**Kick-off: micro linear servo, long throw, offset**

Builders of very small radio-controlled aircraft want an aileron servo that pushes in a straight line. Most aircraft take a pair, and we plan 100,000 servos a year. We build them on our own lines and can carry tooling at that volume. Assembly must need no adjusting and no matching of parts. This is a middle-priced product: cost matters, but mass sells it.

What the aircraft needs:

- Travel of at least 8 mm, split 70/30 about neutral.
- A force of 0.98 N (100 gf) along the pushrod, both ways, at 3.7 V.
- End to end in 0.12 s or less, unloaded, on a full cell.
- The surface stays where it is under that force when the motor draws no current.
- The servo knows its position as soon as it is switched on.
- A jammed aileron must not burn it out.

What it must fit:

- A wing bay 26 mm long, 19 mm wide and 9.5 mm high, lead aside.
- Four raised posts, 2 mm across, whose pins need 1.2 mm holes on a 14.8 by 13.8 mm pattern.
- A pushrod line to one side of that pattern's middle.
- Pushrods of 0.4 to 0.6 mm wire.
- One lithium-polymer cell, 3.2 to 4.2 V, through the receiver's three-way JST SH socket. The command is a pulse of 1 to 2 ms every 20 ms. The lead is at least 180 mm long.

Total mass is at most 2.6 g with lead and plug. The servo flies in calm weather, in air that may be warm and damp, but not in rain.

# The design

**A straight push that stays put**

The force is small, but it must hold with no current, and that decides the output. A rotary servo needs an arm of about 6.4 mm to give 9 mm of travel over ±45°. Its end rises and falls by 1.9 mm on the way, and ordinary spur gears let the surface drive the motor back. A screw pushes straight and can lock.

I take a standard M1.6 x 0.35 thread. Its lead angle is 4.6° at the 1.37 mm pitch diameter, so it holds above a friction of 0.07 (tan 4.6° × cos 30°). Twice the lead would halve the turns but need 0.14, which a greased thread may not give.

I set the stroke at 9.1 mm, or 26 turns. Neutral lies 2.73 mm from one end and 6.37 mm from the other; the controller sets the split.

**Motor beside the screw**

With the motor in line, about 13 mm of motor and nose plus a 19 mm screw housing make 32 mm, and the bay has 26. Side by side, the length is the screw's own 23.0 mm. It also puts the pushrod line 2.05 mm off the mounting pattern's middle, as asked.

The motor is a bought 4 x 12 mm coreless type, 65,000 rpm and 0.35 A at 3.7 V. Its torque constant is 3.7 V / 6,800 rad/s = 0.54 mN·m/A, so it stalls at 0.19 mN·m before losses. I count on 0.15.

The pushrod pulls 2.5 mm above the screw axis, a moment of 0.98 × 2.5 = 2.45 N·mm. If the slider's 5.6 mm foot takes it, two forces of about 0.45 N rub on the guide and add 0.18 N at a friction of 0.2. The screw then needs 1.16 N × 0.686 mm × tan 17.6° = 0.25 mN·m. Direct drive would stall. One spur stage of 9 and 34 teeth, 3.78 to 1, brings this to 0.067 at the motor, about half its stall torque with losses added.

The stroke takes 26 × 3.78 = 98 motor turns. On a full cell the motor runs at about 73,800 rpm, so they take 0.080 s plus the start.

At module 0.2 the centres are 4.3 mm. The gear is 7.1 mm across and its axis only 3.0 mm above the board, so it hangs past the board's end, 0.05 mm above the level of the underside. I make the teeth long. They turn at centres from 4.25 mm, where the tips just reach the roots, and the contact ratio is 1.38 at 4.3 and still 1.0 at 4.41. This lets moulded parts mesh without adjustment. The price is tooth tips only about 0.06 mm wide, which the moulding has to fill.

**No case**

A closed case of 0.5 mm nylon around this envelope has about 1,430 mm² of wall and weighs 0.8 g. That would take 2.3 g to 3.1 g. So the circuit board is the chassis: FR4, 17.7 x 16.9 x 0.6 mm, with four ears that carry the mounting holes. The chips hang 1.0 mm below it, between the posts.

One PA6 moulding on the board holds everything that turns or slides. Because one tool forms the screw's seats and the motor's hoops, the mesh is set in the tool. The hoops are 0.05 mm tight on the can and draw it down into its trough; a drop of adhesive stops it from walking as the nylon relaxes. At this volume the moulds pay. They ask for 1° of draft on the housing and side cores for the bores.

Two dowels place the frame on the board. The four 0.9 mm thread-forming screws have 0.1 mm of radial slack in their holes, and that much shift along the stroke would move neutral.

**Carrying the screw**

A plain thrust face at 0.65 mm mean radius would cost 1.16 × 0.2 × 0.65 = 0.15 mN·m, a large addition to 0.25. So a bought 681 ball bearing, 1 x 3 x 1 mm, takes thrust both ways. The screw's shoulder and a pressed brass collar clamp its inner ring. The bearing snaps down into an open pocket past two lips that overlap it by 0.04 mm a side.

The gear end needs only radial support, from a brass bush. Its 1.35 mm bore cannot pass the 1.6 mm thread, so it goes in after the screw. The gear's hub stands 0.45 mm off the bush's flange, because about 18 mm of nylon frame grows by some 0.15 mm in damp air and the lengths scatter as well.

The screw is 304 stainless wire with rolled thread and knurl and ground seats. Rolling suits the volume and wastes no metal.

**Slider and position**

The slider is acetal, which runs well on steel, and is its own nut. Its foot runs between the frame's ceiling and the board with 0.05 mm of play each way. At either end of the stroke it stops about 0.47 mm short of the cavity's walls. The tab has holes of 0.5, 0.6 and 0.7 mm for the pushrod wires.

Counting motor turns would lose the position at every switch-off. I use a potentiometer: one carbon strip across the supply, and a carbon-covered collector beside it, both printed on the board. About ten squares at 480 ohms give roughly 5 kilohms. A phosphor-bronze wiper under the slider bridges them with two fingers on each strip. The strips are 12.3 mm long, so the fingers stay on them even at the end walls.

**Wires and assembly**

Three 32 AWG wires, twisted together, run about 230 mm to the plug. It is rated at 1 A, and the stall current is about 0.4 A on a full cell. Two thinner wires join motor and board with some slack. Black epoxy covers the lead's joints so that a tug doesn't reach the solder.

The bearing goes into the frame first, pushed by its outer ring. The slider with its wiper enters from below, and the screw is turned through it from the gear end. Bush, gear and collar follow; for the last two the screw's far end stands on an anvil, so that the balls take no press load. The motor slides in from the rear with its pinion on, through a notch in its stop. The board closes the frame from below with four screws; the wires are soldered and the lead's joints covered. The board comes off again once the motor wires are unsoldered, but a bonded motor is replaced with its frame.

**Check against the brief**

- Travel 8 mm, split 70/30: met, 9.1 mm; the split is set in the controller.
- 0.98 N at 3.7 V: met on paper at about half the stall torque. To be tested, since a tight thread may take the pushrod's moment itself and rub more.
- 0.12 s: to be tested; 0.080 s of running leaves 0.04 s for the start.
- Holding without current: not shown yet. It needs a thread friction above 0.07, to be tested with grease and vibration; if the thread slips, the grease must change.
- Position at switch-on: met by the potentiometer.
- Jammed aileron: to be tested. The controller must cut the bridge after 0.3 s. On a full cell that is 1.7 W × 0.3 s into 0.1 g of copper, about 13 K. Without that cut-off the winding is at risk. The controller's program, still to be written, must also limit repeated tries, as each new command can add as much heat.
- Supply and pulse: at 3.2 V the motor stalls at 0.13 mN·m, against 0.067 needed before losses in the gears; reading the pulse waits for the same program.
- Bay of 26 x 19 x 9.5 mm: met, 23.0 x 16.9 x 8.2 mm.
- Posts, offset, pushrods, socket and lead: met, with 1.2 mm holes at 14.8 x 13.8 mm and about 230 mm of lead against 180, but the pushrod has to leave at the collar end, since the gear stands across its line at the other. Whether that suits the bay is a question to the buyer.
- 2.6 g: budgeted at 2.3 g, 0.7 g of it motor; to be weighed.
- No adjusting: to be tested; the one-piece frame gives it only if the tool holds the hoops' axis within 0.05 mm.
- Damp air: the lengths allow for growth; to be tested.
- Cost: not costed.

Three weak spots stay open. The slider can pitch by about 1° each way, so a reversing load can move the pushrod up to 0.2 mm without the wiper seeing it; unless the buyer can allow that, the foot needs a closer fit. The frame's roof is only 0.27 mm thick beside the slot, and must grow if the mould doesn't fill there. Gears and slot are open to dust, and need a cover if the bay doesn't keep it out.

design.py (build123d, millimetres) builds the pieces and their assembly, and ends with product, the parts list, where each made piece names the folder of its shop programs. Its other words: bodies: what moves as one, the first standing still; joins: how the copies of a body hold; joints: a tree, each at 0 in the pose drawn; flexible: thin and springy; couples: gears, screws, belts and cables; cables: drawn only; order: each copy with the way it comes from, and how far; show: about six seconds of the product at work; stands: false if it is held, hung or bolted down; mounted: what a wall, door or bench holds; set: formed after fitting; in_place: wound, tied or threaded where it sits; carries: the load of its use; yearly: how many are made in a year; spec: the ratings, loads, sizes and flows of such a product; drives: what moves each axis; tools: tool points with their payload; tolerances: datums, sizes and fits that matter, by piece.

FILE: design.py
"""Ultra-micro linear servo, long throw, offset version.

A coreless motor turns a lead screw through one spur stage. The screw drives a slider, whose tab takes the pushrod and
whose wiper runs on a potentiometer printed on the board. X runs toward the gears, Y toward the motor.
"""

from math import acos, cos, pi, radians, sin, tan

from build123d import *


# Board: the chassis
BOARD_L, BOARD_W, BOARD_T = 17.7, 16.9, 0.6
EAR_W, EAR_OUT, NOTCH_R = 3.0, 1.4, 0.6
MOUNT_X, MOUNT_Y, MOUNT_D = 14.8, 13.8, 1.2
MOUNTS = [(x * MOUNT_X / 2, y * MOUNT_Y / 2) for x in (-1, 1) for y in (-1, 1)]
TEST_PAD, TEST_PAD_D = (3.3, -4.35), 1.2
BOARD_HOLE_D = 1.1  # for the frame screws
DOWEL, DOWEL_D, SLOT_DOWEL, SLOT_DOWEL_D = (-6.45, -4.1), 0.7, (7.6, 2.25), 0.95  # two dowels of the frame, in a hole and a slot
DOWEL_L, DOWEL_PLAY, DOWEL_SLOT_L = 0.55, 0.05, 1.3
DOWELS = [(DOWEL, DOWEL_D), (SLOT_DOWEL, SLOT_DOWEL_D)]
PARTS_H = 1.0  # chips under the board
DECK = PARTS_H + BOARD_T
TRACK_X0, TRACK_X1, STRIP_PITCH, STRIP_W = -4.3, 7.2, 2.0, 1.1  # resistor and collector strips
STRIP_YS = [side * STRIP_PITCH / 2 for side in (1, -1)]
CARBON_T = 0.04
PAD_L, PAD_W = 1.6, 0.8
LEAD_PADS = {"ground": (-7.4, 5.2), "supply": (-7.4, 4.1), "signal": (-7.4, 3.0)}
MOTOR_PADS = {"blue": (-4.6, 6.1), "red": (-4.6, 5.0)}

# Spur stage. The teeth are long, so that they run free at centres from 4.25 and keep a contact ratio over 1 up to 4.41; it is 1.38 as drawn.
MODULE, PRESSURE_ANGLE, SHIFT, BACKLASH, ROOT_R = 0.2, 20, 0.45, 0.07, 0.05  # the backlash comes off the gear's teeth
PINION_TEETH, GEAR_TEETH, TIP_CLEARANCE = 9, 34, 0.05
PINION_D, PINION_W = 2.35, 1.9
PINION_MOUTH_D, PINION_MOUTH_L = 0.8, 0.7  # its bore tapers out to this
GEAR_D, GEAR_W = 7.1, 1.0
HUB_D, HUB_L, HUB_R = 2.2, 0.3, 0.2  # the hub stands well off the bush, as the nylon frame grows toward it in damp air
CENTRES = MODULE * (PINION_TEETH + GEAR_TEETH) / 2
RATIO = GEAR_TEETH / PINION_TEETH

# Axes, from the middle of the board's top face
SCREW_Y, AXIS_Z = -2.05, 3.0
MOTOR_Y = SCREW_Y + CENTRES

# Fits, on the diameter
LEAD_IN, TAPER = 0.1, 15  # chamfers at the mouths of bores; the angle of lead-in cones
GEAR_BITE, PINION_BITE, COLLAR_BITE = 0.1, 0.04, 0.04  # the gear's is over the crests of its knurl, the others are plain
BUSH_BITE, HOOP_BITE, BEARING_BITE = 0.05, 0.05, 0.02  # of the seats in the frame
SEAT_BAND, HOOP_POSITION = [-0.035, 0.035], 0.1  # of moulded seats and dowels; the zone of the hoops' axis
PINION_BAND = [-0.035, 0.025]  # of the moulded bore, which still grips the shaft at the wide end
GUIDE_PLAY = 0.05  # over and under the slider's foot; the heights of foot and cavity are each held to 0.045
SIDE_PLAY = 0.07  # on each side of the foot, whose width crosses the mould's parting; the thread centres the slider

# Frame
DRAFT, SHUT_DRAFT = 1, 3  # the second where core and cavity shut on each other
HOUSING_X0, HOUSING_X1, HOUSING_W, HOUSING_H = -9.9, 9.2, 4.5, 4.5
SHOULDER_R, END_R = 1.5, 0.4
SLOT_L, SLOT_W, SLOT_R = 15.5, 1.1, 0.2
CAVITY_L, CAVITY_W, CAVITY_H, CHANNEL_D, CAVITY_R = 15.7, 3.3, 1.9, 2.7, 0.05
BEARING_X = -9.4
THROAT_W, THROAT_H, FLARE, POCKET_END_PLAY = 2.92, 0.6, 4, 0.03  # the lips over the bearing, and the flared mouth above them
END_HOLE_D, BUSH_X = 2.0, 9.1
HOOPS = [(-2.0, 0.6), (5.2, 6.7)]
HOOP_T, BRIDGE_W, BRIDGE_RISE, BRIDGE_SLOPE = 0.6, 1.4, 0.1, 15
LUG_R, LUG_H, LUG_EDGE_R, LUG_BLEND, LUG_END_BLEND, PILOT_D = 1.05, 2.0, 0.3, 1.0, 0.5, 0.7
FRONT_LUG_X, FRONT_LUG_Y = 7.7, -4.85
FRONT_LUGS = [(side * FRONT_LUG_X, FRONT_LUG_Y) for side in (-1, 1)]
REAR_LUGS = [(-1.9, 5.3), (7.3, 4.8)]
LUGS = FRONT_LUGS + REAR_LUGS
CRADLE_X0, CRADLE_X1, NOTCH_D = -3.0, 8.4, PINION_D + 0.35  # the pinion passes through the notch in the motor's stop
NIB_X, NIB_W, NIB_OUT, NIB_H = 0.2, 0.7, 0.1, 0.8

# Frame screw: thread-forming pan head 0.9 x 2.5
FIX_D, FIX_L, FIX_PITCH, FIX_HEAD_D, FIX_HEAD_H = 0.9, 2.5, 0.225, 1.8, 0.5
RECESS_L, RECESS_W, RECESS_DEPTH = 1.0, 0.25, 0.35

# Lead screw, bearing, collar and bush
TIP_X, SCREW_L, TIP_R = -11.9, 23.0, 0.3
THREAD_D, PITCH, THREAD_L, RUN_OUT, SHOULDER_D = 1.6, 0.35, 15.7, 0.4, 1.3  # M1.6
SEAT_D, SEAT_L, NECK_L = 1.25, HUB_L + GEAR_W, 0.25  # the gear's knurl is drawn as a plain cylinder over its crests
BEARING_D, BEARING_BORE, BEARING_W = 3.0, 1.0, 1.0  # ball bearing 681
BALL_D, BALLS, RING_T, BALL_PLAY = 0.6, 6, 0.3, 0.01
JOURNAL_L = BEARING_X + BEARING_W - TIP_X
END_X = TIP_X + SCREW_L
COLLAR_D, COLLAR_L, COLLAR_CHAMFER = 1.9, 1.2, 0.15
COLLAR_NOSE_D, COLLAR_NOSE_L, COLLAR_BORE, COLLAR_RELIEF_D, COLLAR_GRIP = 1.6, 0.6, 0.95, 1.0, 0.8
TIP_D = COLLAR_BORE + COLLAR_BITE  # ground plain: it slips through the bearing, and the collar is pressed on it
BUSH_D, BUSH_BORE, BUSH_L, BUSH_NOSE_L, BUSH_PLAY = 2.0, 1.35, 1.25, 0.3, 0.03
JOURNAL_D, JOURNAL_Z = BUSH_BORE - BUSH_PLAY, JOURNAL_L + THREAD_L + RUN_OUT
FLANGE_D, FLANGE_T = 2.5, 0.25

# Slider
SLIDER_X, SLIDER_L = -1.15, 4.5
TAB_T, TAB_TOP, TAB_R, TAB_EDGE_R = 0.9, 6.6, 0.9, 0.25
LINK_HOLES, LINK_PITCH, LINK_Z = (0.7, 0.6, 0.5), 1.25, 5.5
NUT_WALL, FOOT_L, FOOT_Z, FOOT_R = 0.47, 5.6, 0.8, 0.06
BODY_D = THREAD_D + 2 * NUT_WALL
FOOT_W, FOOT_TOP = CAVITY_W - 2 * CAVITY_H * tan(radians(DRAFT)) - 2 * SIDE_PLAY, CAVITY_H - GUIDE_PLAY
RUNNER_L, RUNNER_W, RUNNER_R, NUT_MOUTH_D = 0.45, 0.6, 0.1, 1.8
PEGS, PEG_D, HEAD_D, HEAD_H = (-1.2, 0.6), 0.6, 1.0, 0.2
STROKE, SHORT_SHARE = 9.1, 0.3  # commanded travel, and its share from neutral toward the collar

# Wiper
WIPER_T, WIPER_X0, BAR_L, TONGUE_W, TONGUE_L = 0.08, -2.25, 0.45, 1.1, 3.45
FINGER_W, FINGER_SLIT, FINGER_ROOT, FINGER_ANGLE, FINGER_TIP, BEND_R = 0.24, 0.12, 0.6, 13, 0.45, 0.4
PAIR_W = 2 * FINGER_W + FINGER_SLIT
PEG_HOLE_D, CORNER_R = 0.7, 0.08

# Coreless motor 4 x 12; Z is measured from its rear face
MOTOR_D, MOTOR_L, MOTOR_X, CAN_R = 4.0, 12.0, -4.2, 0.3
NOSE_D, NOSE_L, NOSE_R, BUSH_OUT, CAP_LIP, CAP_LIP_D = 2.0, 1.0, 0.3, 0.25, 0.3, 3.8
TERMINAL_Y = 0.9
CRIMPS, DENT_W, DENT_L, DENT_DEPTH = 4, 0.5, 0.3, 0.1
TROUGH_R = MOTOR_D / 2
CAN_T, SHAFT_D, SHAFT_Z0, RUN = 0.2, 0.7, 0.9, 0.03
CAP_L, CAP_FLOOR, CAP_WALL = 1.9, 0.8, 0.3
SLEEVE_D, SLEEVE_Z0, MOTOR_BUSH_D, MOTOR_BUSH_L = 1.6, 3.2, 1.2, 1.2
MAGNET_D, MAGNET_Z0, MAGNET_L = 2.8, 3.4, 7.6
CUP_D, CUP_T, CUP_Z0, CUP_L, PLATE_T = 3.4, 0.2, 2.3, 8.7, 0.6
COMMUTATOR_D, COMMUTATOR_Z0 = 1.1, 1.1
HOLDER_D, HOLDER_Z0, BRUSH_D, BRUSH_L, BRUSH_Z = 0.6, 0.5, 0.12, 1.3, 1.5

# Plug: JST SH, three ways at a pitch of 1.0; X is measured from its wire end
PLUG_L, PLUG_W, PLUG_H, PLUG_PITCH, PLUG_KEY, PLUG_EDGE = 5.0, 4.0, 2.8, 1.0, 0.5, 0.15
PLUG_EARS = [(0.9, 5.4, 2.2, 0.2), (1.8, 4.6, 1.7, 0.1)]  # length, span and height of each step, and its rise over the top face
DETENT_X, DETENT_R = 3.6, 0.3
CONTACT_W, CONTACT_H, CONTACT_X0, CONTACT_X1, CRIMP_L = 0.7, 1.5, 0.6, 4.5, 1.6
PIN_W, PIN_H, LANCE_L = 0.35, 0.75, 1.4
PLUG_AT, PLUG_HEADING, PLUG_ROLL = (16.0, -46.0), 174, 28

# Wires: 32 AWG in the lead, 34 AWG on the motor
LEAD_D, MOTOR_WIRE_D = 0.6, 0.5
DAB_OUTLINE, DAB_H, DAB_CORNER_R, DAB_EDGE_R = [(-8.8, 0.4), (-3.4, 0.4), (-3.4, 4.1), (-6.2, 4.1), (-6.2, 5.9), (-8.8, 5.9)], 0.9, 0.7, 0.5
LEAD_COURSE = [(-13.0, 3.8), (-20.3, 3.2), (-29.8, -0.4), (-38.5, -6.0), (-45.2, -13.2), (-48.1, -22.9), (-43.2, -31.5), (-35.1, -37.5),
               (-25.5, -40.3), (-15.8, -38.9), (-7.2, -33.6), (-1.2, -25.4), (3.3, -16.1), (10.1, -8.7), (19.6, -4.8), (29.7, -3.7),
               (39.7, -5.8), (47.6, -11.8), (51.2, -21.3), (48.9, -31.0), (42.0, -38.9), (33.2, -43.8), (25.0, -45.6)]
FIRST_TURN, LOOSE_L, LOOSE_SPREAD, TIGHT_TURNS, TIGHT_SPREAD, POINTS_A_TURN = -0.25, 26, 1.0, 12, 0.4, 6
GATHER_L, GATHER_PITCH = 3.0, 0.8  # the strands lie side by side up to here, behind the plug
COILS = {
    "red": [(-5.8, 2.0, 4.1), (-6.2, 4.0, 3.6), (-6.6, 5.5, 4.8), (-8.4, 5.2, 6.2), (-8.8, 3.0, 6.8), (-7.0, 2.0, 7.7), (-5.4, 3.3, 7.8),
            (-5.3, 4.8, 7.1), (-5.7, 6.2, 6.2), (-6.6, 6.5, 4.9), (-7.3, 5.2, 3.8), (-7.1, 3.2, 4.5), (-6.5, 3.1, 6.3), (-7.0, 4.5, 7.6),
            (-9.2, 4.9, 7.8), (-10.4, 3.5, 6.8), (-9.7, 2.7, 5.2), (-8.4, 3.5, 4.1), (-7.5, 4.8, 3.2), (-6.1, 5.2, 2.5)],
    "blue": [(-6.0, 2.4, 4.5), (-6.8, 1.3, 5.6), (-6.1, 1.2, 7.4), (-4.4, 3.1, 7.9), (-4.7, 5.1, 7.2), (-5.2, 5.6, 5.5), (-5.9, 4.1, 4.3),
             (-6.3, 2.5, 5.2), (-6.7, 2.5, 7.2), (-8.0, 3.6, 7.9), (-9.3, 4.3, 6.9), (-9.5, 4.5, 5.0), (-9.8, 3.9, 3.3), (-10.4, 2.4, 2.8),
             (-10.0, 0.9, 3.4), (-8.7, 0.6, 4.6), (-7.3, 1.9, 4.8), (-6.8, 3.2, 3.9), (-6.7, 4.9, 3.5), (-5.9, 6.0, 2.6)],
}

BASE = (Align.CENTER, Align.CENTER, Align.MIN)
STANDING, HANGING, ONWARD = (Align.CENTER, Align.MIN), (Align.CENTER, Align.MAX), (Align.MIN, Align.CENTER)


def ring(outer, inner, z0, z1):
    """The section of a tube, to be revolved about Z."""
    with BuildSketch(Plane.XZ) as section:
        with Locations((inner / 2, z0)):
            Rectangle((outer - inner) / 2, z1 - z0, align=Align.MIN)
    return section.sketch


def make_board():
    with BuildPart() as board:
        with BuildSketch():
            Rectangle(BOARD_L, BOARD_W)
            with GridLocations(0, BOARD_W, 1, 2):
                RectangleRounded(BOARD_L - 2 * EAR_W, 2 * EAR_OUT, NOTCH_R, mode=Mode.SUBTRACT)
            with Locations(*MOUNTS):
                Circle(MOUNT_D / 2, mode=Mode.SUBTRACT)
            with Locations(*LUGS):
                Circle(BOARD_HOLE_D / 2, mode=Mode.SUBTRACT)
            with Locations(DOWEL):
                Circle((DOWEL_D + DOWEL_PLAY) / 2, mode=Mode.SUBTRACT)
            with Locations(SLOT_DOWEL):
                SlotOverall(DOWEL_SLOT_L, SLOT_DOWEL_D + DOWEL_PLAY, mode=Mode.SUBTRACT)
        extrude(amount=BOARD_T)
    return board.part


def make_carbon_track():
    """A strip of the potentiometer's ink. One laps over a terminal at each end and is the resistor; the other covers the copper collector."""
    with BuildPart() as track:
        with BuildSketch():
            with Locations(((TRACK_X0 + TRACK_X1) / 2, 0)):
                Rectangle(TRACK_X1 - TRACK_X0 + PAD_W, STRIP_W)
        extrude(amount=CARBON_T)
    return track.part


def wedge(x0, x1, draft):
    """All that lies between two drafted planes, which stand on the board at x0 and x1."""
    with BuildPart() as slab:
        with BuildSketch(Plane.XZ):
            with Locations(((x0 + x1) / 2, 0)):
                Trapezoid(x1 - x0, TAB_TOP, 90 - draft, align=STANDING)
        extrude(amount=BOARD_W, both=True)
    return slab.part


def arch(radius, bridge_w, x0, x1):
    """A hoop's outside or inside: a round arch over the motor, with a low bridge on its crown."""
    crown = radius + BRIDGE_RISE
    with BuildPart() as hoop:
        with BuildSketch(Plane.YZ.offset(x0)):
            with Locations((MOTOR_Y, AXIS_Z)):
                Circle(radius)
                Rectangle(2 * radius, AXIS_Z, align=HANGING)
                Trapezoid(bridge_w + 2 * crown * tan(radians(BRIDGE_SLOPE)), crown, 90 - BRIDGE_SLOPE, align=STANDING)
        extrude(amount=x1 - x0)
        add(wedge(x0, x1, SHUT_DRAFT), mode=Mode.INTERSECT)
    return hoop.part


def hoop_room(x0, x1):
    """The room under a hoop, open downward through the cradle. The bridge stretches, and the hoop draws the motor into the trough."""
    return arch((MOTOR_D - HOOP_BITE) / 2, BRIDGE_W - HOOP_T, x0, x1)


def slider_room():
    """The cavity that guides the slider's foot, the channel for its body and the slot for its tab. Its end walls are the stops."""
    with BuildPart() as room:
        with BuildSketch(Plane.YZ) as section:
            with Locations((SCREW_Y, 0)):
                Trapezoid(CAVITY_W, CAVITY_H, 90 - DRAFT, align=STANDING)
                Rectangle(CHANNEL_D, AXIS_Z, align=STANDING)
            fillet(section.vertices().group_by(Axis.Y)[1], CAVITY_R)
            with Locations((SCREW_Y, AXIS_Z)):
                Circle(CHANNEL_D / 2)
        extrude(amount=CAVITY_L / 2, both=True)
        add(wedge(-CAVITY_L / 2, CAVITY_L / 2, DRAFT), mode=Mode.INTERSECT)
        with BuildSketch(Plane.XY.offset(AXIS_Z)):
            with Locations((0, SCREW_Y)):
                RectangleRounded(SLOT_L, SLOT_W, SLOT_R)
        extrude(amount=HOUSING_H - AXIS_Z)
    return room.part


def end_holes():
    """The screw's hole at the collar end; the bush's seat, with a lead-in and a spot face for its flange, at the gear end."""
    seat = BUSH_D - BUSH_BITE
    with BuildPart() as holes:
        for diameter, x0, x1 in ((END_HOLE_D, HOUSING_X0, 0), (seat, 0, BUSH_X), (FLANGE_D + LEAD_IN, BUSH_X, HOUSING_X1)):
            with BuildSketch(Plane.YZ.offset(x0)):
                with Locations((SCREW_Y, AXIS_Z)):
                    Circle(diameter / 2)
            extrude(amount=x1 - x0)
        with Locations(Location((BUSH_X - LEAD_IN, SCREW_Y, AXIS_Z), (0, 90, 0))):
            Cone(seat / 2, seat / 2 + LEAD_IN, LEAD_IN, align=BASE)
        add(slider_room(), mode=Mode.SUBTRACT)
    return holes.part


def pilot_holes():
    """For the frame screws, countersunk from below."""
    with BuildPart() as holes:
        with Locations(*LUGS):
            Cylinder(PILOT_D / 2, LUG_H, align=BASE)
            Cone(FIX_D / 2 + LEAD_IN / 2, PILOT_D / 2, FIX_PITCH, align=BASE)
    return holes.part


def front_lugs():
    """Both lugs with their blends, on a web that lies inside the housing's front wall."""
    web_y = SCREW_Y - HOUSING_W / 2 + LEAD_IN / 2
    with BuildPart() as lugs:
        with BuildSketch() as plan:
            with Locations((HOUSING_X0 + END_R, web_y)):
                Rectangle(FRONT_LUG_X + LUG_R - HOUSING_X0 - END_R, LUG_R, align=Align.MIN)
            for (x, y), outward in zip(FRONT_LUGS, (Align.MAX, Align.MIN)):
                with Locations((x, y)):
                    Circle(LUG_R)
                    Rectangle(LUG_R, LUG_R, align=(outward, Align.MIN))
            _, end_root, *roots = plan.vertices().filter_by_position(Axis.Y, web_y - LEAD_IN, web_y + LEAD_IN).sort_by(Axis.X)
            fillet(roots[:2], LUG_BLEND)
            fillet(plan.vertices().sort_by_distance(end_root)[0], LUG_END_BLEND)
        extrude(amount=LUG_H)
        fillet(lugs.edges().group_by(Axis.Z)[-1], LUG_EDGE_R)
    return lugs.part


def rear_lugs():
    with BuildPart() as lugs:
        with BuildSketch():
            with Locations(*REAR_LUGS):
                Circle(LUG_R)
                Rectangle(2 * LUG_R, LUG_R, align=HANGING)
        extrude(amount=LUG_H)
        fillet(lugs.edges().group_by(Axis.Z)[-1], LUG_EDGE_R)
    return lugs.part


def make_frame():
    with BuildPart() as frame:
        # Screw housing
        with BuildSketch():
            with Locations(((HOUSING_X0 + HOUSING_X1) / 2, SCREW_Y)):
                Rectangle(HOUSING_X1 - HOUSING_X0, HOUSING_W)
        extrude(amount=HOUSING_H, taper=DRAFT)
        fillet(frame.edges().group_by(Axis.Z)[-1].filter_by(Axis.X), SHOULDER_R)
        ends = frame.faces().sort_by(Axis.X)
        fillet([edge for end in (ends[0], ends[-1]) for edge in end.edges() if edge.center().Z > END_R], END_R)
        # Lugs
        add(front_lugs())
        add(rear_lugs())
        # Cradle; its trough ends in a stop for the motor, notched for the pinion
        with BuildSketch():
            with Locations((CRADLE_X0, SCREW_Y)):
                Rectangle(CRADLE_X1 - CRADLE_X0, CENTRES + TROUGH_R + HOOP_T, align=Align.MIN)
        extrude(amount=LUG_H)
        for diameter, length in ((MOTOR_D, MOTOR_L), (NOTCH_D, END_X - MOTOR_X)):
            with BuildSketch(Plane.YZ.offset(MOTOR_X)):
                with Locations((MOTOR_Y, AXIS_Z)):
                    Circle(diameter / 2)
            extrude(amount=length, mode=Mode.SUBTRACT)
        # Nib at the foot of the front wall
        with BuildSketch():
            with Locations((NIB_X, SCREW_Y - HOUSING_W / 2)):
                Ellipse(NIB_W / 2, NIB_OUT)
        extrude(amount=NIB_H)
        # Hoops
        for x0, x1 in HOOPS:
            add(arch(TROUGH_R + HOOP_T, BRIDGE_W, x0, x1))
            add(hoop_room(x0, x1), mode=Mode.SUBTRACT)
        # Room for slider and screw
        add(slider_room(), mode=Mode.SUBTRACT)
        add(end_holes(), mode=Mode.SUBTRACT)
        # Bearing pocket: the bearing is pushed down through the flared mouth, and two lips close over its middle
        with BuildSketch(Plane.YZ.offset(BEARING_X)):
            with Locations((SCREW_Y, AXIS_Z)):
                Circle((BEARING_D - BEARING_BITE) / 2)
                Rectangle(THROAT_W, BEARING_D, align=STANDING)
        extrude(amount=BEARING_W + POCKET_END_PLAY, mode=Mode.SUBTRACT)
        with BuildSketch(Plane.XY.offset(AXIS_Z + THROAT_H)):
            with Locations((BEARING_X, SCREW_Y)):
                Rectangle(BEARING_W + POCKET_END_PLAY, THROAT_W, align=ONWARD)
        extrude(amount=BEARING_D / 2, taper=-FLARE, mode=Mode.SUBTRACT)
        add(pilot_holes(), mode=Mode.SUBTRACT)
        # Dowels: they enter the board before the wiper touches it
        for place, diameter in DOWELS:
            with Locations((*place, -DOWEL_L)):
                Cylinder(diameter / 2, DOWEL_L, align=BASE)
        chamfer(frame.edges().group_by(Axis.Z)[0], 1.5 * LEAD_IN)
    return frame.part


def make_slider(staked=True, bore=THREAD_D):
    """Foot, threaded body and tab. The long foot runs between the cavity's ceiling and the board and shares the pushrod's moment
    with the thread, so that the slider pitches by 1.1 degrees at most. The pegs are moulded long, and staked over the wiper."""
    with BuildPart() as slider:
        # Tab
        with BuildSketch(Plane.XZ) as tab:
            with Locations((0, AXIS_Z)):
                Rectangle(SLIDER_L, TAB_TOP - AXIS_Z, align=STANDING)
            fillet(tab.vertices().group_by(Axis.Y)[-1], TAB_R)
        extrude(amount=TAB_T / 2, both=True)
        fillet([edge for side in slider.faces().filter_by(Plane.XZ) for edge in side.edges().sort_by(Axis.Z)[1:]], TAB_EDGE_R)
        # Body
        with BuildSketch(Plane.YZ):
            with Locations((0, AXIS_Z)):
                Circle(BODY_D / 2)
                Rectangle(BODY_D, AXIS_Z - FOOT_Z, align=HANGING)
        extrude(amount=SLIDER_L / 2, both=True)
        # Foot
        with BuildSketch(Plane.YZ) as section:
            with Locations((0, FOOT_Z)):
                Rectangle(FOOT_W, FOOT_TOP - FOOT_Z, align=STANDING)
            fillet(section.vertices().group_by(Axis.Y)[-1], FOOT_R)
        extrude(amount=FOOT_L / 2, both=True)
        # Runners, which ride on the board between the strips
        with BuildSketch(Plane.XZ) as runners:
            with Locations((0, GUIDE_PLAY)), GridLocations(FOOT_L - RUNNER_L, 0, 2, 1):
                Rectangle(RUNNER_L, FOOT_Z - GUIDE_PLAY, align=STANDING)
            fillet(runners.vertices().group_by(Axis.Y)[0], RUNNER_R)
        extrude(amount=RUNNER_W / 2, both=True)
        # Nut thread, countersunk where the screw enters
        with Locations(Location((SLIDER_L / 2, 0, AXIS_Z), (0, 90, 0))):
            CounterSinkHole(bore / 2, NUT_MOUTH_D / 2, counter_sink_angle=90)
        # Pushrod holes
        with BuildSketch(Plane.XZ):
            for step, diameter in enumerate(LINK_HOLES, -1):
                with Locations((step * LINK_PITCH, LINK_Z)):
                    Circle(diameter / 2)
        extrude(amount=TAB_T, both=True, mode=Mode.SUBTRACT)
        # Pegs
        with BuildSketch(Plane.XY.offset(FOOT_Z)):
            with Locations(*[(x, 0) for x in PEGS]):
                Circle(PEG_D / 2)
        extrude(amount=-(WIPER_T if staked else WIPER_T + HEAD_H * (HEAD_D / PEG_D) ** 2))
        if staked:
            with Locations(*[(x, 0, FOOT_Z - WIPER_T - HEAD_H) for x in PEGS]):
                Cylinder(HEAD_D / 2, HEAD_H, align=BASE)
    return slider.part


def finger_line():
    """Corners of a finger's middle line, as it sits on the strip: root, knee, contact, tip."""
    angle, radius = radians(FINGER_ANGLE), BEND_R + WIPER_T / 2
    rise = FOOT_Z - CARBON_T - WIPER_T + radius * (1 / cos(angle) - 1)
    knee = Vector(WIPER_X0 + FINGER_ROOT, WIPER_T / 2)
    contact = knee + Vector(rise / tan(angle), rise)
    return [Vector(WIPER_X0 + BAR_L, WIPER_T / 2), knee, contact, contact + Vector(cos(angle), -sin(angle)) * FINGER_TIP]


def make_wiper():
    """A cross bar with a tongue for the pegs and two spring fingers for each strip. Its face at z = 0 lies on the slider.
    The fingers are drawn as they sit; free, they stand nearly 0.4 further out, which takes up the slider's play and the
    board's layers. Bar and tongue spring with them, and each finger presses with about 0.015 N."""
    with BuildPart() as wiper:
        with BuildSketch() as plan:
            with Locations((WIPER_X0, 0)):
                Rectangle(BAR_L, STRIP_PITCH + PAIR_W, align=ONWARD)
                Rectangle(TONGUE_L, TONGUE_W, align=ONWARD)
            corners = plan.vertices().group_by(Axis.X)
            fillet(corners[0] + corners[-1], CORNER_R)
            with Locations(*[(x, 0) for x in PEGS]):
                Circle(PEG_HOLE_D / 2, mode=Mode.SUBTRACT)
        extrude(amount=WIPER_T)
        for y in [strip + side * (FINGER_W + FINGER_SLIT) / 2 for strip in STRIP_YS for side in (-1, 1)]:
            with BuildSketch(Plane.XZ.offset(y)):
                with BuildLine():
                    FilletPolyline(*finger_line(), radius=BEND_R + WIPER_T / 2)
                trace(line_width=WIPER_T)
            extrude(amount=FINGER_W / 2, both=True)
    return wiper.part


def spur_outline(teeth, shift, tip_d, mate_d, thinning=0, z=0):
    """Involute teeth, the first on +X. The roots clear the tips of the mating wheel."""
    pressure, pitch_r = radians(PRESSURE_ANGLE), MODULE * teeth / 2
    base_r, root_r, tip_r = pitch_r * cos(pressure), CENTRES - mate_d / 2 - TIP_CLEARANCE, tip_d / 2
    thickness = MODULE * (pi / 2 + 2 * shift * tan(pressure)) - thinning

    def flank(radius, side):
        roll = acos(min(base_r / radius, 1))
        angle = thickness / (2 * pitch_r) + tan(pressure) - pressure - tan(roll) + roll
        return radius * cos(angle), side * radius * sin(angle)

    with BuildSketch() as tooth:
        with BuildLine():
            for side in (-1, 1):
                Line((0, 0), flank(base_r, side))
                Spline(*[flank(base_r + (tip_r - base_r) * (k / 5) ** 1.5, side) for k in range(6)])
            ThreePointArc(flank(tip_r, -1), (tip_r, 0), flank(tip_r, 1))
        make_face()
    with BuildSketch(Plane.XY.offset(z)) as wheel:
        Circle(root_r)
        with PolarLocations(0, teeth):
            add(tooth.sketch)
        fillet(wheel.vertices().sort_by_distance((0, 0, 0))[:2 * teeth], ROOT_R)
    return wheel.sketch


def make_gear():
    with BuildPart() as gear:
        extrude(spur_outline(GEAR_TEETH, -SHIFT, GEAR_D, PINION_D, BACKLASH, HUB_L), amount=GEAR_W, dir=(0, 0, 1))
        Cylinder(HUB_D / 2, HUB_L, align=BASE)
        fillet(gear.faces().filter_by(Plane.XY).sort_by(Axis.Z)[1].inner_wires()[0].edges(), HUB_R)
        Hole((SEAT_D - GEAR_BITE) / 2)
        chamfer(gear.faces().sort_by(Axis.Z)[0].inner_wires()[0].edges(), LEAD_IN)
    return gear.part


def make_pinion():
    """The bore grips the plain shaft under the mesh only, which keeps the press to about 10 N."""
    bore = SHAFT_D - PINION_BITE
    with BuildPart() as pinion:
        extrude(spur_outline(PINION_TEETH, SHIFT, PINION_D, GEAR_D), amount=PINION_W, dir=(0, 0, 1))
        Hole(bore / 2)
        Cone(PINION_MOUTH_D / 2, bore / 2, PINION_MOUTH_L, align=BASE, mode=Mode.SUBTRACT)
    return pinion.part


def make_lead_screw():
    """From the tip: ground seat for collar and bearing, thread with a chamfered start, ground journal for the bush, knurl for the gear."""
    seat_z = SCREW_L - SEAT_L
    steps = [(TIP_D, 0), (TIP_D, JOURNAL_L), (SHOULDER_D, JOURNAL_L), (THREAD_D, JOURNAL_L + PITCH),
             (THREAD_D, JOURNAL_L + THREAD_L), (JOURNAL_D, JOURNAL_Z), (JOURNAL_D, seat_z - NECK_L), (SEAT_D, seat_z), (SEAT_D, SCREW_L)]
    with BuildPart() as screw:
        with BuildSketch(Plane.XZ):
            Polygon((0, 0), *[(diameter / 2, z) for diameter, z in steps], (0, SCREW_L), align=None)
        revolve(axis=Axis.Z)
        fillet(screw.edges().sort_by(Axis.Z)[0], TIP_R)
        chamfer(screw.edges().sort_by(Axis.Z)[-1], 2 * LEAD_IN)
    return screw.part


def make_collar():
    """The nose, at z = 0, holds the bearing's inner ring against the screw's shoulder. The bore is relieved there, and grips only in the
    thick end, which keeps the press to about 100 N."""
    with BuildPart() as collar:
        Cylinder(COLLAR_NOSE_D / 2, COLLAR_NOSE_L, align=BASE)
        with Locations((0, 0, COLLAR_NOSE_L)):
            Cylinder(COLLAR_D / 2, COLLAR_L, align=BASE)
        chamfer(collar.edges().sort_by(Axis.Z)[-1], COLLAR_CHAMFER)
        Hole(COLLAR_BORE / 2)
        Cylinder(COLLAR_RELIEF_D / 2, COLLAR_NOSE_L + COLLAR_L - COLLAR_GRIP, align=BASE, mode=Mode.SUBTRACT)
        chamfer(collar.faces().sort_by(Axis.Z)[0].inner_wires()[0].edges(), LEAD_IN)
    return collar.part


def make_bush():
    """The flange stands on z = 0; the plain seat below it ends in a lead-in cone."""
    with BuildPart() as bush:
        Cylinder(FLANGE_D / 2, FLANGE_T, align=BASE)
        with Locations((0, 0, -BUSH_L)):
            Cone(BUSH_D / 2 - BUSH_NOSE_L * tan(radians(TAPER)), BUSH_D / 2, BUSH_NOSE_L, align=BASE)
        with Locations((0, 0, BUSH_NOSE_L - BUSH_L)):
            Cylinder(BUSH_D / 2, BUSH_L - BUSH_NOSE_L, align=BASE)
        Hole(BUSH_BORE / 2)
        chamfer(bush.faces().sort_by(Axis.Z)[0].inner_wires()[0].edges(), LEAD_IN)
    return bush.part


def make_bearing_outer_ring():
    with BuildPart() as outer:
        revolve(ring(BEARING_D, BEARING_D - 2 * RING_T, 0, BEARING_W), Axis.Z)
        with Locations((0, 0, BEARING_W / 2)):
            Torus((BEARING_D + BEARING_BORE) / 4, BALL_D / 2 + BALL_PLAY, mode=Mode.SUBTRACT)
    return outer.part


def make_bearing_inner_ring():
    # The balls are drawn as one with the ring, without their cage
    with BuildPart() as inner:
        revolve(ring(BEARING_BORE + 2 * RING_T, BEARING_BORE, 0, BEARING_W), Axis.Z)
        with Locations((0, 0, BEARING_W / 2)), PolarLocations((BEARING_D + BEARING_BORE) / 4, BALLS, 180 / BALLS):
            Sphere(BALL_D / 2, rotation=(0, 90, 0))
    return inner.part


def make_frame_screw():
    with BuildPart() as screw:
        Cylinder(FIX_HEAD_D / 2, FIX_HEAD_H, align=BASE)
        fillet(screw.edges().sort_by(Axis.Z)[-1], FIX_HEAD_H / 2)
        with Locations((0, 0, -FIX_L)):
            Cylinder(FIX_D / 2, FIX_L, align=BASE)
        chamfer(screw.edges().sort_by(Axis.Z)[0], FIX_PITCH)
        # Cross recess
        with BuildSketch(Plane.XY.offset(FIX_HEAD_H)):
            Rectangle(RECESS_L, RECESS_W)
            Rectangle(RECESS_W, RECESS_L)
        extrude(amount=-RECESS_DEPTH, mode=Mode.SUBTRACT)
    return screw.part


def make_motor_can():
    """Drawn can with its nose, and the sleeve that carries the magnet and both bushes."""
    with BuildPart() as can:
        with Locations((0, 0, CAP_LIP)):
            Cylinder(MOTOR_D / 2, MOTOR_L - CAP_LIP, align=BASE)
        fillet(can.edges().sort_by(Axis.Z)[-1], CAN_R)
        with Locations((0, 0, MOTOR_L)):
            Cylinder(NOSE_D / 2, NOSE_L, align=BASE)
        fillet(can.edges().sort_by(Axis.Z)[-1], NOSE_R)
        revolve(ring(MOTOR_D - 2 * CAN_T, SLEEVE_D, 0, MOTOR_L - CAN_T), Axis.Z, mode=Mode.SUBTRACT)
        Cylinder(SLEEVE_D / 2, SLEEVE_Z0, align=BASE, mode=Mode.SUBTRACT)
        Hole(MOTOR_BUSH_D / 2)
        # Dents that crimp the cap in
        with Locations((0, 0, CAP_LIP)), PolarLocations(MOTOR_D / 2, CRIMPS):
            Box(2 * DENT_DEPTH, DENT_W, DENT_L, align=BASE, mode=Mode.SUBTRACT)
    return can.part


def make_motor_magnet():
    with BuildPart() as magnet:
        revolve(ring(MAGNET_D, SLEEVE_D, MAGNET_Z0, MAGNET_Z0 + MAGNET_L), Axis.Z)
    return magnet.part


def make_motor_bush():
    with BuildPart() as bush:
        revolve(ring(MOTOR_BUSH_D, SHAFT_D + RUN, 0, MOTOR_BUSH_L), Axis.Z)
    return bush.part


def make_motor_cap():
    with BuildPart() as cap:
        Cylinder(CAP_LIP_D / 2, CAP_LIP, align=BASE)
        Cylinder(MOTOR_D / 2 - CAN_T, CAP_L, align=BASE)
        with Locations((0, 0, CAP_FLOOR)):
            Cylinder(MOTOR_D / 2 - CAN_T - CAP_WALL, CAP_L, align=BASE, mode=Mode.SUBTRACT)
        with GridLocations(0, 2 * TERMINAL_Y, 1, 2):
            Cylinder(HOLDER_D / 2, CAP_FLOOR, align=BASE, mode=Mode.SUBTRACT)
    return cap.part


def make_motor_brush():
    """A holder, in which the motor wire ends, and the brush wire that lies on the commutator."""
    lean = acos((COMMUTATOR_D + BRUSH_D) / 2 / TERMINAL_Y)
    with BuildPart() as brush:
        with Locations((0, TERMINAL_Y, HOLDER_Z0)):
            Cylinder(HOLDER_D / 2, BRUSH_Z + BRUSH_D - HOLDER_Z0, align=BASE)
        with BuildSketch(Plane((0, TERMINAL_Y, BRUSH_Z), z_dir=(cos(lean), -sin(lean), 0))):
            Circle(BRUSH_D / 2)
        extrude(amount=BRUSH_L)
    return brush.part


def make_motor_shaft():
    """With the commutator and the plate that carries the winding."""
    with BuildPart() as shaft:
        with Locations((0, 0, SHAFT_Z0)):
            Cylinder(SHAFT_D / 2, END_X - MOTOR_X - SHAFT_Z0, align=BASE)
        chamfer(shaft.edges().sort_by(Axis.Z)[-1], LEAD_IN)
        revolve(ring(COMMUTATOR_D, SHAFT_D, COMMUTATOR_Z0, SLEEVE_Z0 - 2 * RUN), Axis.Z)
        revolve(ring(CUP_D - 2 * CUP_T, SHAFT_D, CUP_Z0, CUP_Z0 + PLATE_T), Axis.Z)
    return shaft.part


def make_motor_winding():
    with BuildPart() as winding:
        revolve(ring(CUP_D, CUP_D - 2 * CUP_T, CUP_Z0, CUP_Z0 + CUP_L), Axis.Z)
    return winding.part


def make_strain_relief():
    """A dab of adhesive over the lead's solder joints."""
    with BuildPart() as dab:
        with BuildSketch() as plan:
            Polygon(*DAB_OUTLINE, align=None)
            fillet(plan.vertices(), DAB_CORNER_R)
        extrude(amount=DAB_H)
        fillet(dab.edges().group_by(Axis.Z)[-1], DAB_EDGE_R)
        for x, y in LEAD_PADS.values():
            with BuildSketch(Plane.YZ.offset(x + PAD_L / 2)):
                with Locations((y, LEAD_D / 2)):
                    Circle(LEAD_D / 2 + RUN)
                    Rectangle(LEAD_D + 2 * RUN, LEAD_D, align=HANGING)
            extrude(amount=-2 * PAD_L, mode=Mode.SUBTRACT)
    return dab.part


def make_plug():
    with BuildPart() as plug:
        # Body, keyed by its lower edges
        with BuildSketch(Plane.YZ) as section:
            Rectangle(PLUG_W, PLUG_H)
            chamfer(section.vertices().group_by(Axis.Y)[0], PLUG_KEY)
            fillet(section.vertices().group_by(Axis.Y)[-1], 2 * PLUG_EDGE)
        extrude(amount=PLUG_L)
        chamfer(plug.faces().sort_by(Axis.X)[-1].edges(), PLUG_EDGE)
        # Grip ears
        for length, span, height, rise in PLUG_EARS:
            with BuildSketch(Plane.YZ):
                with Locations((0, PLUG_H / 2 + rise)):
                    RectangleRounded(span, height, 2 * PLUG_EDGE, align=HANGING)
            extrude(amount=length)
        # Detent notches in the sides
        with BuildSketch():
            with Locations((DETENT_X, 0)), GridLocations(0, PLUG_W, 1, 2):
                Circle(DETENT_R)
        extrude(amount=PLUG_H, mode=Mode.SUBTRACT)
        # Contact cavities and pin mouths
        for width, height, depth in ((CONTACT_W, CONTACT_H, CONTACT_X1), (PIN_W, PIN_H, PLUG_L)):
            with BuildSketch(Plane.YZ):
                with GridLocations(PLUG_PITCH, 0, 3, 1):
                    Rectangle(width, height)
            extrude(amount=depth, mode=Mode.SUBTRACT)
        # Windows for the lances
        with BuildSketch():
            with Locations((CONTACT_X0 + CRIMP_L, 0)), GridLocations(0, PLUG_PITCH, 1, 3):
                Rectangle(LANCE_L, CONTACT_W, align=ONWARD)
        extrude(amount=-PLUG_H, mode=Mode.SUBTRACT)
    return plug.part


def make_plug_contact():
    """A crimp barrel and the box that takes the receiver's pin."""
    with BuildPart() as contact:
        with BuildSketch(Plane.YZ.offset(CONTACT_X0)):
            Rectangle(CONTACT_W, CONTACT_H)
            Circle((LEAD_D + RUN) / 2, mode=Mode.SUBTRACT)
        extrude(amount=CRIMP_L)
        with BuildSketch(Plane.YZ.offset(CONTACT_X0 + CRIMP_L)):
            Rectangle(CONTACT_W, CONTACT_H)
            Rectangle(PIN_W, PIN_H, mode=Mode.SUBTRACT)
        extrude(amount=CONTACT_X1 - CONTACT_X0 - CRIMP_L)
    return contact.part


def along_x(x, y, turn=0):
    """The place of a round piece whose own Z runs along +X at the height of the axes."""
    return Location((x, y, DECK + AXIS_Z), (0, 90, turn))


MOTOR_PLACE = along_x(MOTOR_X, MOTOR_Y)
PLUG_Z = (PLUG_W / 2 - PLUG_KEY) * sin(radians(PLUG_ROLL)) + PLUG_H / 2 * cos(radians(PLUG_ROLL))
PLUG_PLACE = Pos(*PLUG_AT, PLUG_Z) * Rot(0, 0, PLUG_HEADING) * Rot(-PLUG_ROLL, 0, 0)


def lead_wire(name, strand, way):
    """One strand of the lead, from its pad to its contact: one loose turn, then tightly twisted."""
    course, (pad_x, pad_y) = Spline(*LEAD_COURSE), LEAD_PADS[name]
    points = [Vector(x, pad_y, DECK + LEAD_D / 2) for x in (pad_x, -BOARD_L / 2)]
    for step in range((1 + TIGHT_TURNS) * POINTS_A_TURN + 1):
        turns = step / POINTS_A_TURN
        run = LOOSE_L * min(turns, 1) + (course.length - LOOSE_L) * max(turns - 1, 0) / TIGHT_TURNS
        spread = min(max(2 * LOOSE_SPREAD * (1 - turns), TIGHT_SPREAD), LOOSE_SPREAD)
        at, angle = run / course.length, 2 * pi * (FIRST_TURN + turns - strand / 3)
        left = Vector(0, 0, 1).cross(course % at)
        points.append(course @ at + left * spread * sin(angle) + Vector(0, 0, LEAD_D / 2 + spread * (1 + cos(angle))))
    in_plug = [(-GATHER_L, GATHER_PITCH), (0, PLUG_PITCH), (CONTACT_X0 + CRIMP_L / 2, PLUG_PITCH)]
    return points + [(PLUG_PLACE * Pos(x, way * pitch, 0)).position for x, pitch in in_plug]


def motor_wire(colour, side):
    """From the brush holder, through the coil of slack, to the pad."""
    cap = [(MOTOR_PLACE * Pos(0, side * TERMINAL_Y, z)).position for z in (HOLDER_Z0, 0)]
    pad = [Vector(*MOTOR_PADS[colour], DECK + MOTOR_WIRE_D / 2) + Vector(x, 0, 0) for x in (PAD_L / 8, PAD_L / 3)]
    return cap + [Vector(point) for point in COILS[colour]] + pad


def cable(diameter, finish, points):
    """Each point with the direction of a smooth curve through all of them; the first and last piece are straight."""
    chords = [(b - a).normalized() for a, b in zip(points, points[1:])]
    ways = [chords[0], chords[0], *[(a + b).normalized() for a, b in zip(chords[1:-2], chords[2:-1])], chords[-1], chords[-1]]
    through = [["frame", [round(v, 2) for v in point], [round(v, 3) for v in way]] for point, way in zip(points, ways)]
    return {"d": diameter, "finish": finish, "through": through}

if __name__ == "__main__":
    frame_screw, motor_bush, motor_brush, plug_contact = make_frame_screw(), make_motor_bush(), make_motor_brush(), make_plug_contact()
    carbon_track = make_carbon_track()
    assembly = Compound(children=[
        Location((0, 0, PARTS_H)) * make_board(),  # Board-1
        *[Location((0, SCREW_Y + y, DECK)) * carbon_track for y in STRIP_YS],  # Carbon track
        Location((0, 0, DECK)) * make_frame(),  # Frame-1
        *[Location((x, y, PARTS_H), (180, 0, 0)) * frame_screw for x, y in LUGS],  # Frame screw
        along_x(BEARING_X, SCREW_Y) * make_bearing_outer_ring(),  # Bearing outer ring-1
        along_x(BEARING_X, SCREW_Y) * make_bearing_inner_ring(),  # Bearing inner ring-1
        along_x(BUSH_X, SCREW_Y) * make_bush(),  # Bush-1
        along_x(TIP_X, SCREW_Y) * make_lead_screw(),  # Lead screw-1
        along_x(BEARING_X, SCREW_Y) * Rot(180, 0, 0) * make_collar(),  # Collar-1
        along_x(END_X - SEAT_L, SCREW_Y, 90) * make_gear(),  # Gear-1
        Location((SLIDER_X, SCREW_Y, DECK)) * make_slider(),  # Slider-1
        Location((SLIDER_X, SCREW_Y, DECK + FOOT_Z), (180, 0, 0)) * make_wiper(),  # Wiper-1
        MOTOR_PLACE * make_motor_can(),  # Motor can-1
        MOTOR_PLACE * make_motor_magnet(),  # Motor magnet-1
        *[MOTOR_PLACE * Pos(0, 0, z) * motor_bush for z in (SLEEVE_Z0, MOTOR_L + NOSE_L + BUSH_OUT - MOTOR_BUSH_L)],  # Motor bush
        MOTOR_PLACE * make_motor_cap(),  # Motor cap-1
        *[MOTOR_PLACE * Rot(0, 0, turn) * motor_brush for turn in (0, 180)],  # Motor brush
        MOTOR_PLACE * make_motor_shaft(),  # Motor shaft-1
        MOTOR_PLACE * make_motor_winding(),  # Motor winding-1
        along_x(END_X - PINION_W, MOTOR_Y, 90) * make_pinion(),  # Pinion-1
        Location((0, 0, DECK)) * make_strain_relief(),  # Strain relief-1
        PLUG_PLACE * make_plug(),  # Plug-1
        *[PLUG_PLACE * Pos(0, way * PLUG_PITCH, 0) * plug_contact for way in (-1, 0, 1)],  # Plug contact
    ])

MOTOR = "coreless DC motor 4 x 12, 3.7 V 0.35 A, 65000 rpm"
BEARING = "ball bearing 681, 1 x 3 x 1"
PLUG = "JST SH plug, 3 ways, 1 A"
MOTOR_PARTS = ["Motor can-1", "Motor magnet-1", "Motor bush-1", "Motor bush-2", "Motor cap-1", "Motor brush-1", "Motor brush-2", "Motor shaft-1", "Motor winding-1"]
SCREW_AXIS, MOTOR_AXIS = [0, SCREW_Y, DECK + AXIS_Z], [0, MOTOR_Y, DECK + AXIS_Z]
LINK_POINT = [SLIDER_X, SCREW_Y, DECK + LINK_Z]
SHORT_END, LONG_END = -STROKE / 2 - SLIDER_X, STROKE / 2 - SLIDER_X
NEUTRAL = SHORT_END + SHORT_SHARE * STROKE
FORCE = 0.98  # newtons, 100 gf

product = {
    "name": "Micro linear servo, long throw, offset",
    "yearly": 100000,
    "pieces": {
        "Board": {"folder": "board", "material": "FR4", "finish": "#0a4a22 plastic"},
        "Frame": {"folder": "frame", "material": "PA6", "finish": "#c4bcaa plastic"},  # natural nylon is translucent
        "Slider": {"folder": "slider", "material": "acetal (POM)", "finish": "#ece6e2 plastic", "set": True,
                   "threads": [{"male": False, "d": THREAD_D, "pitch": PITCH, "from": [-SLIDER_L / 2, 0, AXIS_Z], "to": [SLIDER_L / 2, 0, AXIS_Z]}]},
        "Wiper": {"folder": "wiper", "material": "phosphor bronze", "finish": "gold", "flexible": True},
        "Lead screw": {"folder": "lead_screw", "material": "stainless steel 304", "finish": "stainless steel",
                       "threads": [{"male": True, "d": THREAD_D, "pitch": PITCH, "from": [0, 0, JOURNAL_L], "to": [0, 0, JOURNAL_L + THREAD_L]}]},
        "Collar": {"folder": "collar", "material": "brass C360", "finish": "brass"},
        "Bush": {"folder": "bush", "material": "brass C360", "finish": "brass"},
        "Gear": {"folder": "gear", "material": "PA6", "finish": "#ece4e0 plastic"},
        "Pinion": {"folder": "pinion", "material": "PA6", "finish": "#e2d8d4 plastic"},
        "Bearing outer ring": {"bought": BEARING, "material": "steel", "finish": "steel", "grams": 0.018},
        "Bearing inner ring": {"bought": BEARING, "material": "steel", "finish": "steel", "grams": 0.014},
        "Frame screw": {"bought": "thread-forming pan head screw for plastics 0.9 x 2.5, cross recess", "material": "steel", "finish": "blackened steel", "grams": 0.019,
                        "threads": [{"male": True, "d": FIX_D, "pitch": -FIX_PITCH, "from": [0, 0, 0], "to": [0, 0, -FIX_L]}]},
        "Motor can": {"bought": MOTOR, "material": "steel", "finish": "nickel", "grams": 0.3},
        "Motor magnet": {"bought": MOTOR, "material": "neodymium", "finish": "steel", "grams": 0.23},
        "Motor bush": {"bought": MOTOR, "material": "sintered bronze", "finish": "bronze", "grams": 0.006},
        "Motor cap": {"bought": MOTOR, "material": "PBT", "finish": "#eadfe2 plastic", "grams": 0.017},
        "Motor brush": {"bought": MOTOR, "material": "silver alloy", "finish": "silver", "grams": 0.002},
        "Motor shaft": {"bought": MOTOR, "material": "stainless steel", "finish": "steel", "grams": 0.05},
        "Motor winding": {"bought": MOTOR, "material": "copper", "finish": "copper", "grams": 0.1},
        "Plug": {"bought": PLUG, "material": "PA66", "finish": "#f4efe6 plastic", "grams": 0.05},
        "Plug contact": {"bought": PLUG, "material": "phosphor bronze", "finish": "tin", "grams": 0.012},
        # Only the ink is bought: it is printed on the board and cured, not glued on as a piece
        "Carbon track": {"bought": "carbon resistor ink, 480 ohms a square, screen-printed as a potentiometer track", "material": "carbon ink", "finish": "black paint", "grams": 0.001},
        "Strain relief": {"bought": "black epoxy adhesive, one dab", "material": "epoxy", "finish": "black plastic", "grams": 0.025},
    },
    "bodies": {
        "frame": ["Board-1", "Frame-1"],
        "slider": ["Slider-1", "Wiper-1"],
        "screw": ["Lead screw-1", "Gear-1", "Collar-1", "Bearing inner ring-1"],
        "rotor": ["Motor shaft-1", "Motor winding-1", "Pinion-1"],
    },
    "joins": [
        ["Bearing outer ring-1", "Frame-1", "press"],
        ["Bush-1", "Frame-1", "press"],
        ["Motor can-1", "Frame-1", "press"],
        ["Motor can-1", "Frame-1", "glue"],  # a drop in the gap under each bridge, so that it can't walk out as the nylon relaxes
        ["Gear-1", "Lead screw-1", "press"],
        ["Collar-1", "Lead screw-1", "press"],
        ["Pinion-1", "Motor shaft-1", "press"],
        ["Slider-1", "Wiper-1", "stake"],
        ["Carbon track-1", "Board-1", "glue"],
        ["Carbon track-2", "Board-1", "glue"],
        ["Strain relief-1", "Board-1", "glue"],
    ],
    # The stroke's range is the controller's; the housing's end walls stand 0.5 beyond each end of it.
    "joints": [
        {"name": "stroke", "type": "slide", "on": "frame", "moves": "slider", "at": SCREW_AXIS, "axis": [1, 0, 0], "range": [SHORT_END, LONG_END]},
        {"name": "lead screw", "type": "hinge", "on": "frame", "moves": "screw", "at": SCREW_AXIS, "axis": [1, 0, 0]},
        {"name": "motor", "type": "hinge", "on": "frame", "moves": "rotor", "at": MOTOR_AXIS, "axis": [1, 0, 0]},
    ],
    "couples": [
        {"follows": "lead screw", "drive": "stroke", "ratio": -360 / PITCH, "between": ["Lead screw-1", "Slider-1"]},
        {"follows": "motor", "drive": "lead screw", "ratio": -RATIO, "between": ["Pinion-1", "Gear-1"]},
    ],
    # At 3.7 V the motor stalls at 0.15 mN m, which gives 1.9 N at a friction of 0.15 and 1.5 N at 0.2, even with the pushrod's whole moment on the thread.
    # The speed is that without load at 4.2 V: 98 turns of the motor for 9.1 take 0.097 s with the start.
    # The thread holds the load by itself above a friction of 0.07, so the motor takes no current to hold it.
    "drives": [{"joint": "stroke", "by": ["Motor can-1", "Motor shaft-1"], "rated": FORCE, "peak": 1.9, "speed": 91, "brake": False}],
    "tools": [{"on": "Slider-1", "at": LINK_POINT, "payload_kg": 0.1}],  # a push or pull along the stroke, not a mass that is carried
    # Supply: one rail of 3.2 to 4.2 V from the receiver's cell, 0.4 A at stall, through the plug (1 A) and the red and brown wires to J1.
    # Command: a pulse of 1 to 2 ms on the orange wire, through J1 and R1 to the controller U1, whose program is not part of this design.
    # Motor: bridge Q1 to Q4 (0.46 A), through J2 and the red and blue wires to the brushes.
    # Position: the carbon track RV1 lies across the rail; the wiper joins it to the carbon-covered collector, which U1 reads through R2.
    # C3 bridges short drop-outs; R8 draws a lost reading down to 0, under the 7% of the rail that the slider can reach.
    # Stall: U1 is to switch the bridge off, until the command changes, when the reading is lost or stands still for 0.3 s under drive (13 K in the winding).
    # There is no brake, fan or stop button: taking away the supply stops the motor.
    "cables": [
        cable(LEAD_D, "#4a2618 plastic", lead_wire("ground", 0, -1)),
        cable(LEAD_D, "#d62a1a plastic", lead_wire("supply", 2, 0)),
        cable(LEAD_D, "#e0741c plastic", lead_wire("signal", 1, 1)),
        cable(MOTOR_WIRE_D, "#d8382a plastic", motor_wire("red", -1)),
        cable(MOTOR_WIRE_D, "#1c2258 plastic", motor_wire("blue", 1)),
    ],
    "order": [
        {"put": ["Frame-1"]},
        {"put": ["Bearing outer ring-1", "Bearing inner ring-1"], "from": [0, 0, 1], "travel": 5},  # pushed by its outer ring, past the lips
        {"group": "slider", "steps": [{"put": ["Wiper-1"]}, {"put": ["Slider-1"], "from": [0, 0, 1], "travel": 3}]},
        {"put": ["@slider"], "from": [0, 0, -1], "travel": 8},  # the frame lies upside down; the foot rests on the ceiling, with the nut in line
        {"put": ["Lead screw-1"], "from": [1, 0, 0], "travel": 24},  # greased, and turned through the slider's thread on its way
        {"put": ["Bush-1"], "from": [1, 0, 0], "travel": 5},  # oiled, and led by the journal
        {"put": ["Gear-1"], "from": [1, 0, 0], "travel": 4},  # pressed flush, with the screw's tip on an anvil, so that the balls take no load
        {"put": ["Collar-1"], "from": [-1, 0, 0], "travel": 4},  # with the screw's other end on the anvil
        {"group": "motor", "steps": [{"put": MOTOR_PARTS}, {"put": ["Pinion-1"], "from": [1, 0, 0], "travel": 4}]},  # pressed flush
        {"put": ["@motor"], "from": [-1, 0, 0], "travel": 22},  # to its stop, while the gear is rocked to let the teeth in; then bonded
        {"group": "board", "steps": [{"put": ["Board-1"]}, {"put": ["Carbon track-1", "Carbon track-2"], "from": [0, 0, 1], "travel": 1}]},
        {"put": ["@board"], "from": [0, 0, -1], "travel": 4},
        {"put": [f"Frame screw-{k}" for k in (1, 2, 3, 4)], "from": [0, 0, -1], "travel": 4},
        {"put": ["Plug-1", "Plug contact-1", "Plug contact-2", "Plug contact-3"], "from": [0, 0, 1], "travel": 5},
        {"put": ["Strain relief-1"], "in_place": "poured"},  # after the five wires are soldered
    ],
    "show": [
        {"move": {"stroke": LONG_END}, "seconds": 1.2},
        {"move": {"stroke": NEUTRAL}, "seconds": 1.2},
        {"move": {"stroke": SHORT_END}, "seconds": 0.8},
        {"move": {"stroke": LONG_END}, "seconds": 1.6},
        {"move": {"stroke": 0}, "seconds": 1.2},
    ],
    "carries": [{"on": ["Slider-1"], "newtons": FORCE, "way": [1, 0, 0]}],
    # The hoops are placed from the bush's seat, which keeps the gears' centres within 0.05; the hoops' give and the journal's float open them by 0.055 at most.
    "tolerances": {
        "Frame": {"datums": [[NIB_X, SCREW_Y - (HOUSING_W + CAVITY_W) / 4, 0], [BUSH_X - BUSH_L / 2, SCREW_Y, AXIS_Z - (BUSH_D - BUSH_BITE) / 2]], "features": [
            {"at": [BUSH_X - BUSH_L / 2, SCREW_Y, AXIS_Z], "d": BUSH_D - BUSH_BITE, "size": SEAT_BAND},
            {"at": [BEARING_X + BEARING_W / 2, SCREW_Y, AXIS_Z], "d": BEARING_D - BEARING_BITE, "size": SEAT_BAND},
            *[{"at": [(x0 + x1) / 2, MOTOR_Y, AXIS_Z], "d": MOTOR_D - HOOP_BITE, "size": SEAT_BAND, "position": HOOP_POSITION} for x0, x1 in HOOPS],
            *[{"at": [*place, -DOWEL_L / 3], "d": diameter, "size": SEAT_BAND} for place, diameter in DOWELS]]},
        "Gear": {"features": [{"at": [0, 0, SEAT_L / 2], "d": SEAT_D - GEAR_BITE, "size": SEAT_BAND}]},
        "Pinion": {"features": [{"at": [0, 0, PINION_W - GEAR_W / 2], "d": SHAFT_D - PINION_BITE, "size": PINION_BAND}]},
        "Bush": {"features": [{"at": [0, 0, -BUSH_L / 2], "d": BUSH_BORE, "size": "H9"}, {"at": [BUSH_D / 2, 0, -BUSH_L / 2], "size": "js8"}]},
        "Collar": {"features": [{"at": [0, 0, COLLAR_NOSE_L + COLLAR_L - COLLAR_GRIP / 2], "d": COLLAR_BORE, "size": "H9"}]},
    },
    "stands": False,
    "mounted": ["Board-1"],
    "spec": {"grams": 2.3, "size": [None, None, 8.2], "volts": 3.7, "watts": 1.3,
             "loads": [{"on": "Slider-1", "newtons": FORCE, "way": [-1, 0, 0], "at": LINK_POINT}]},
}
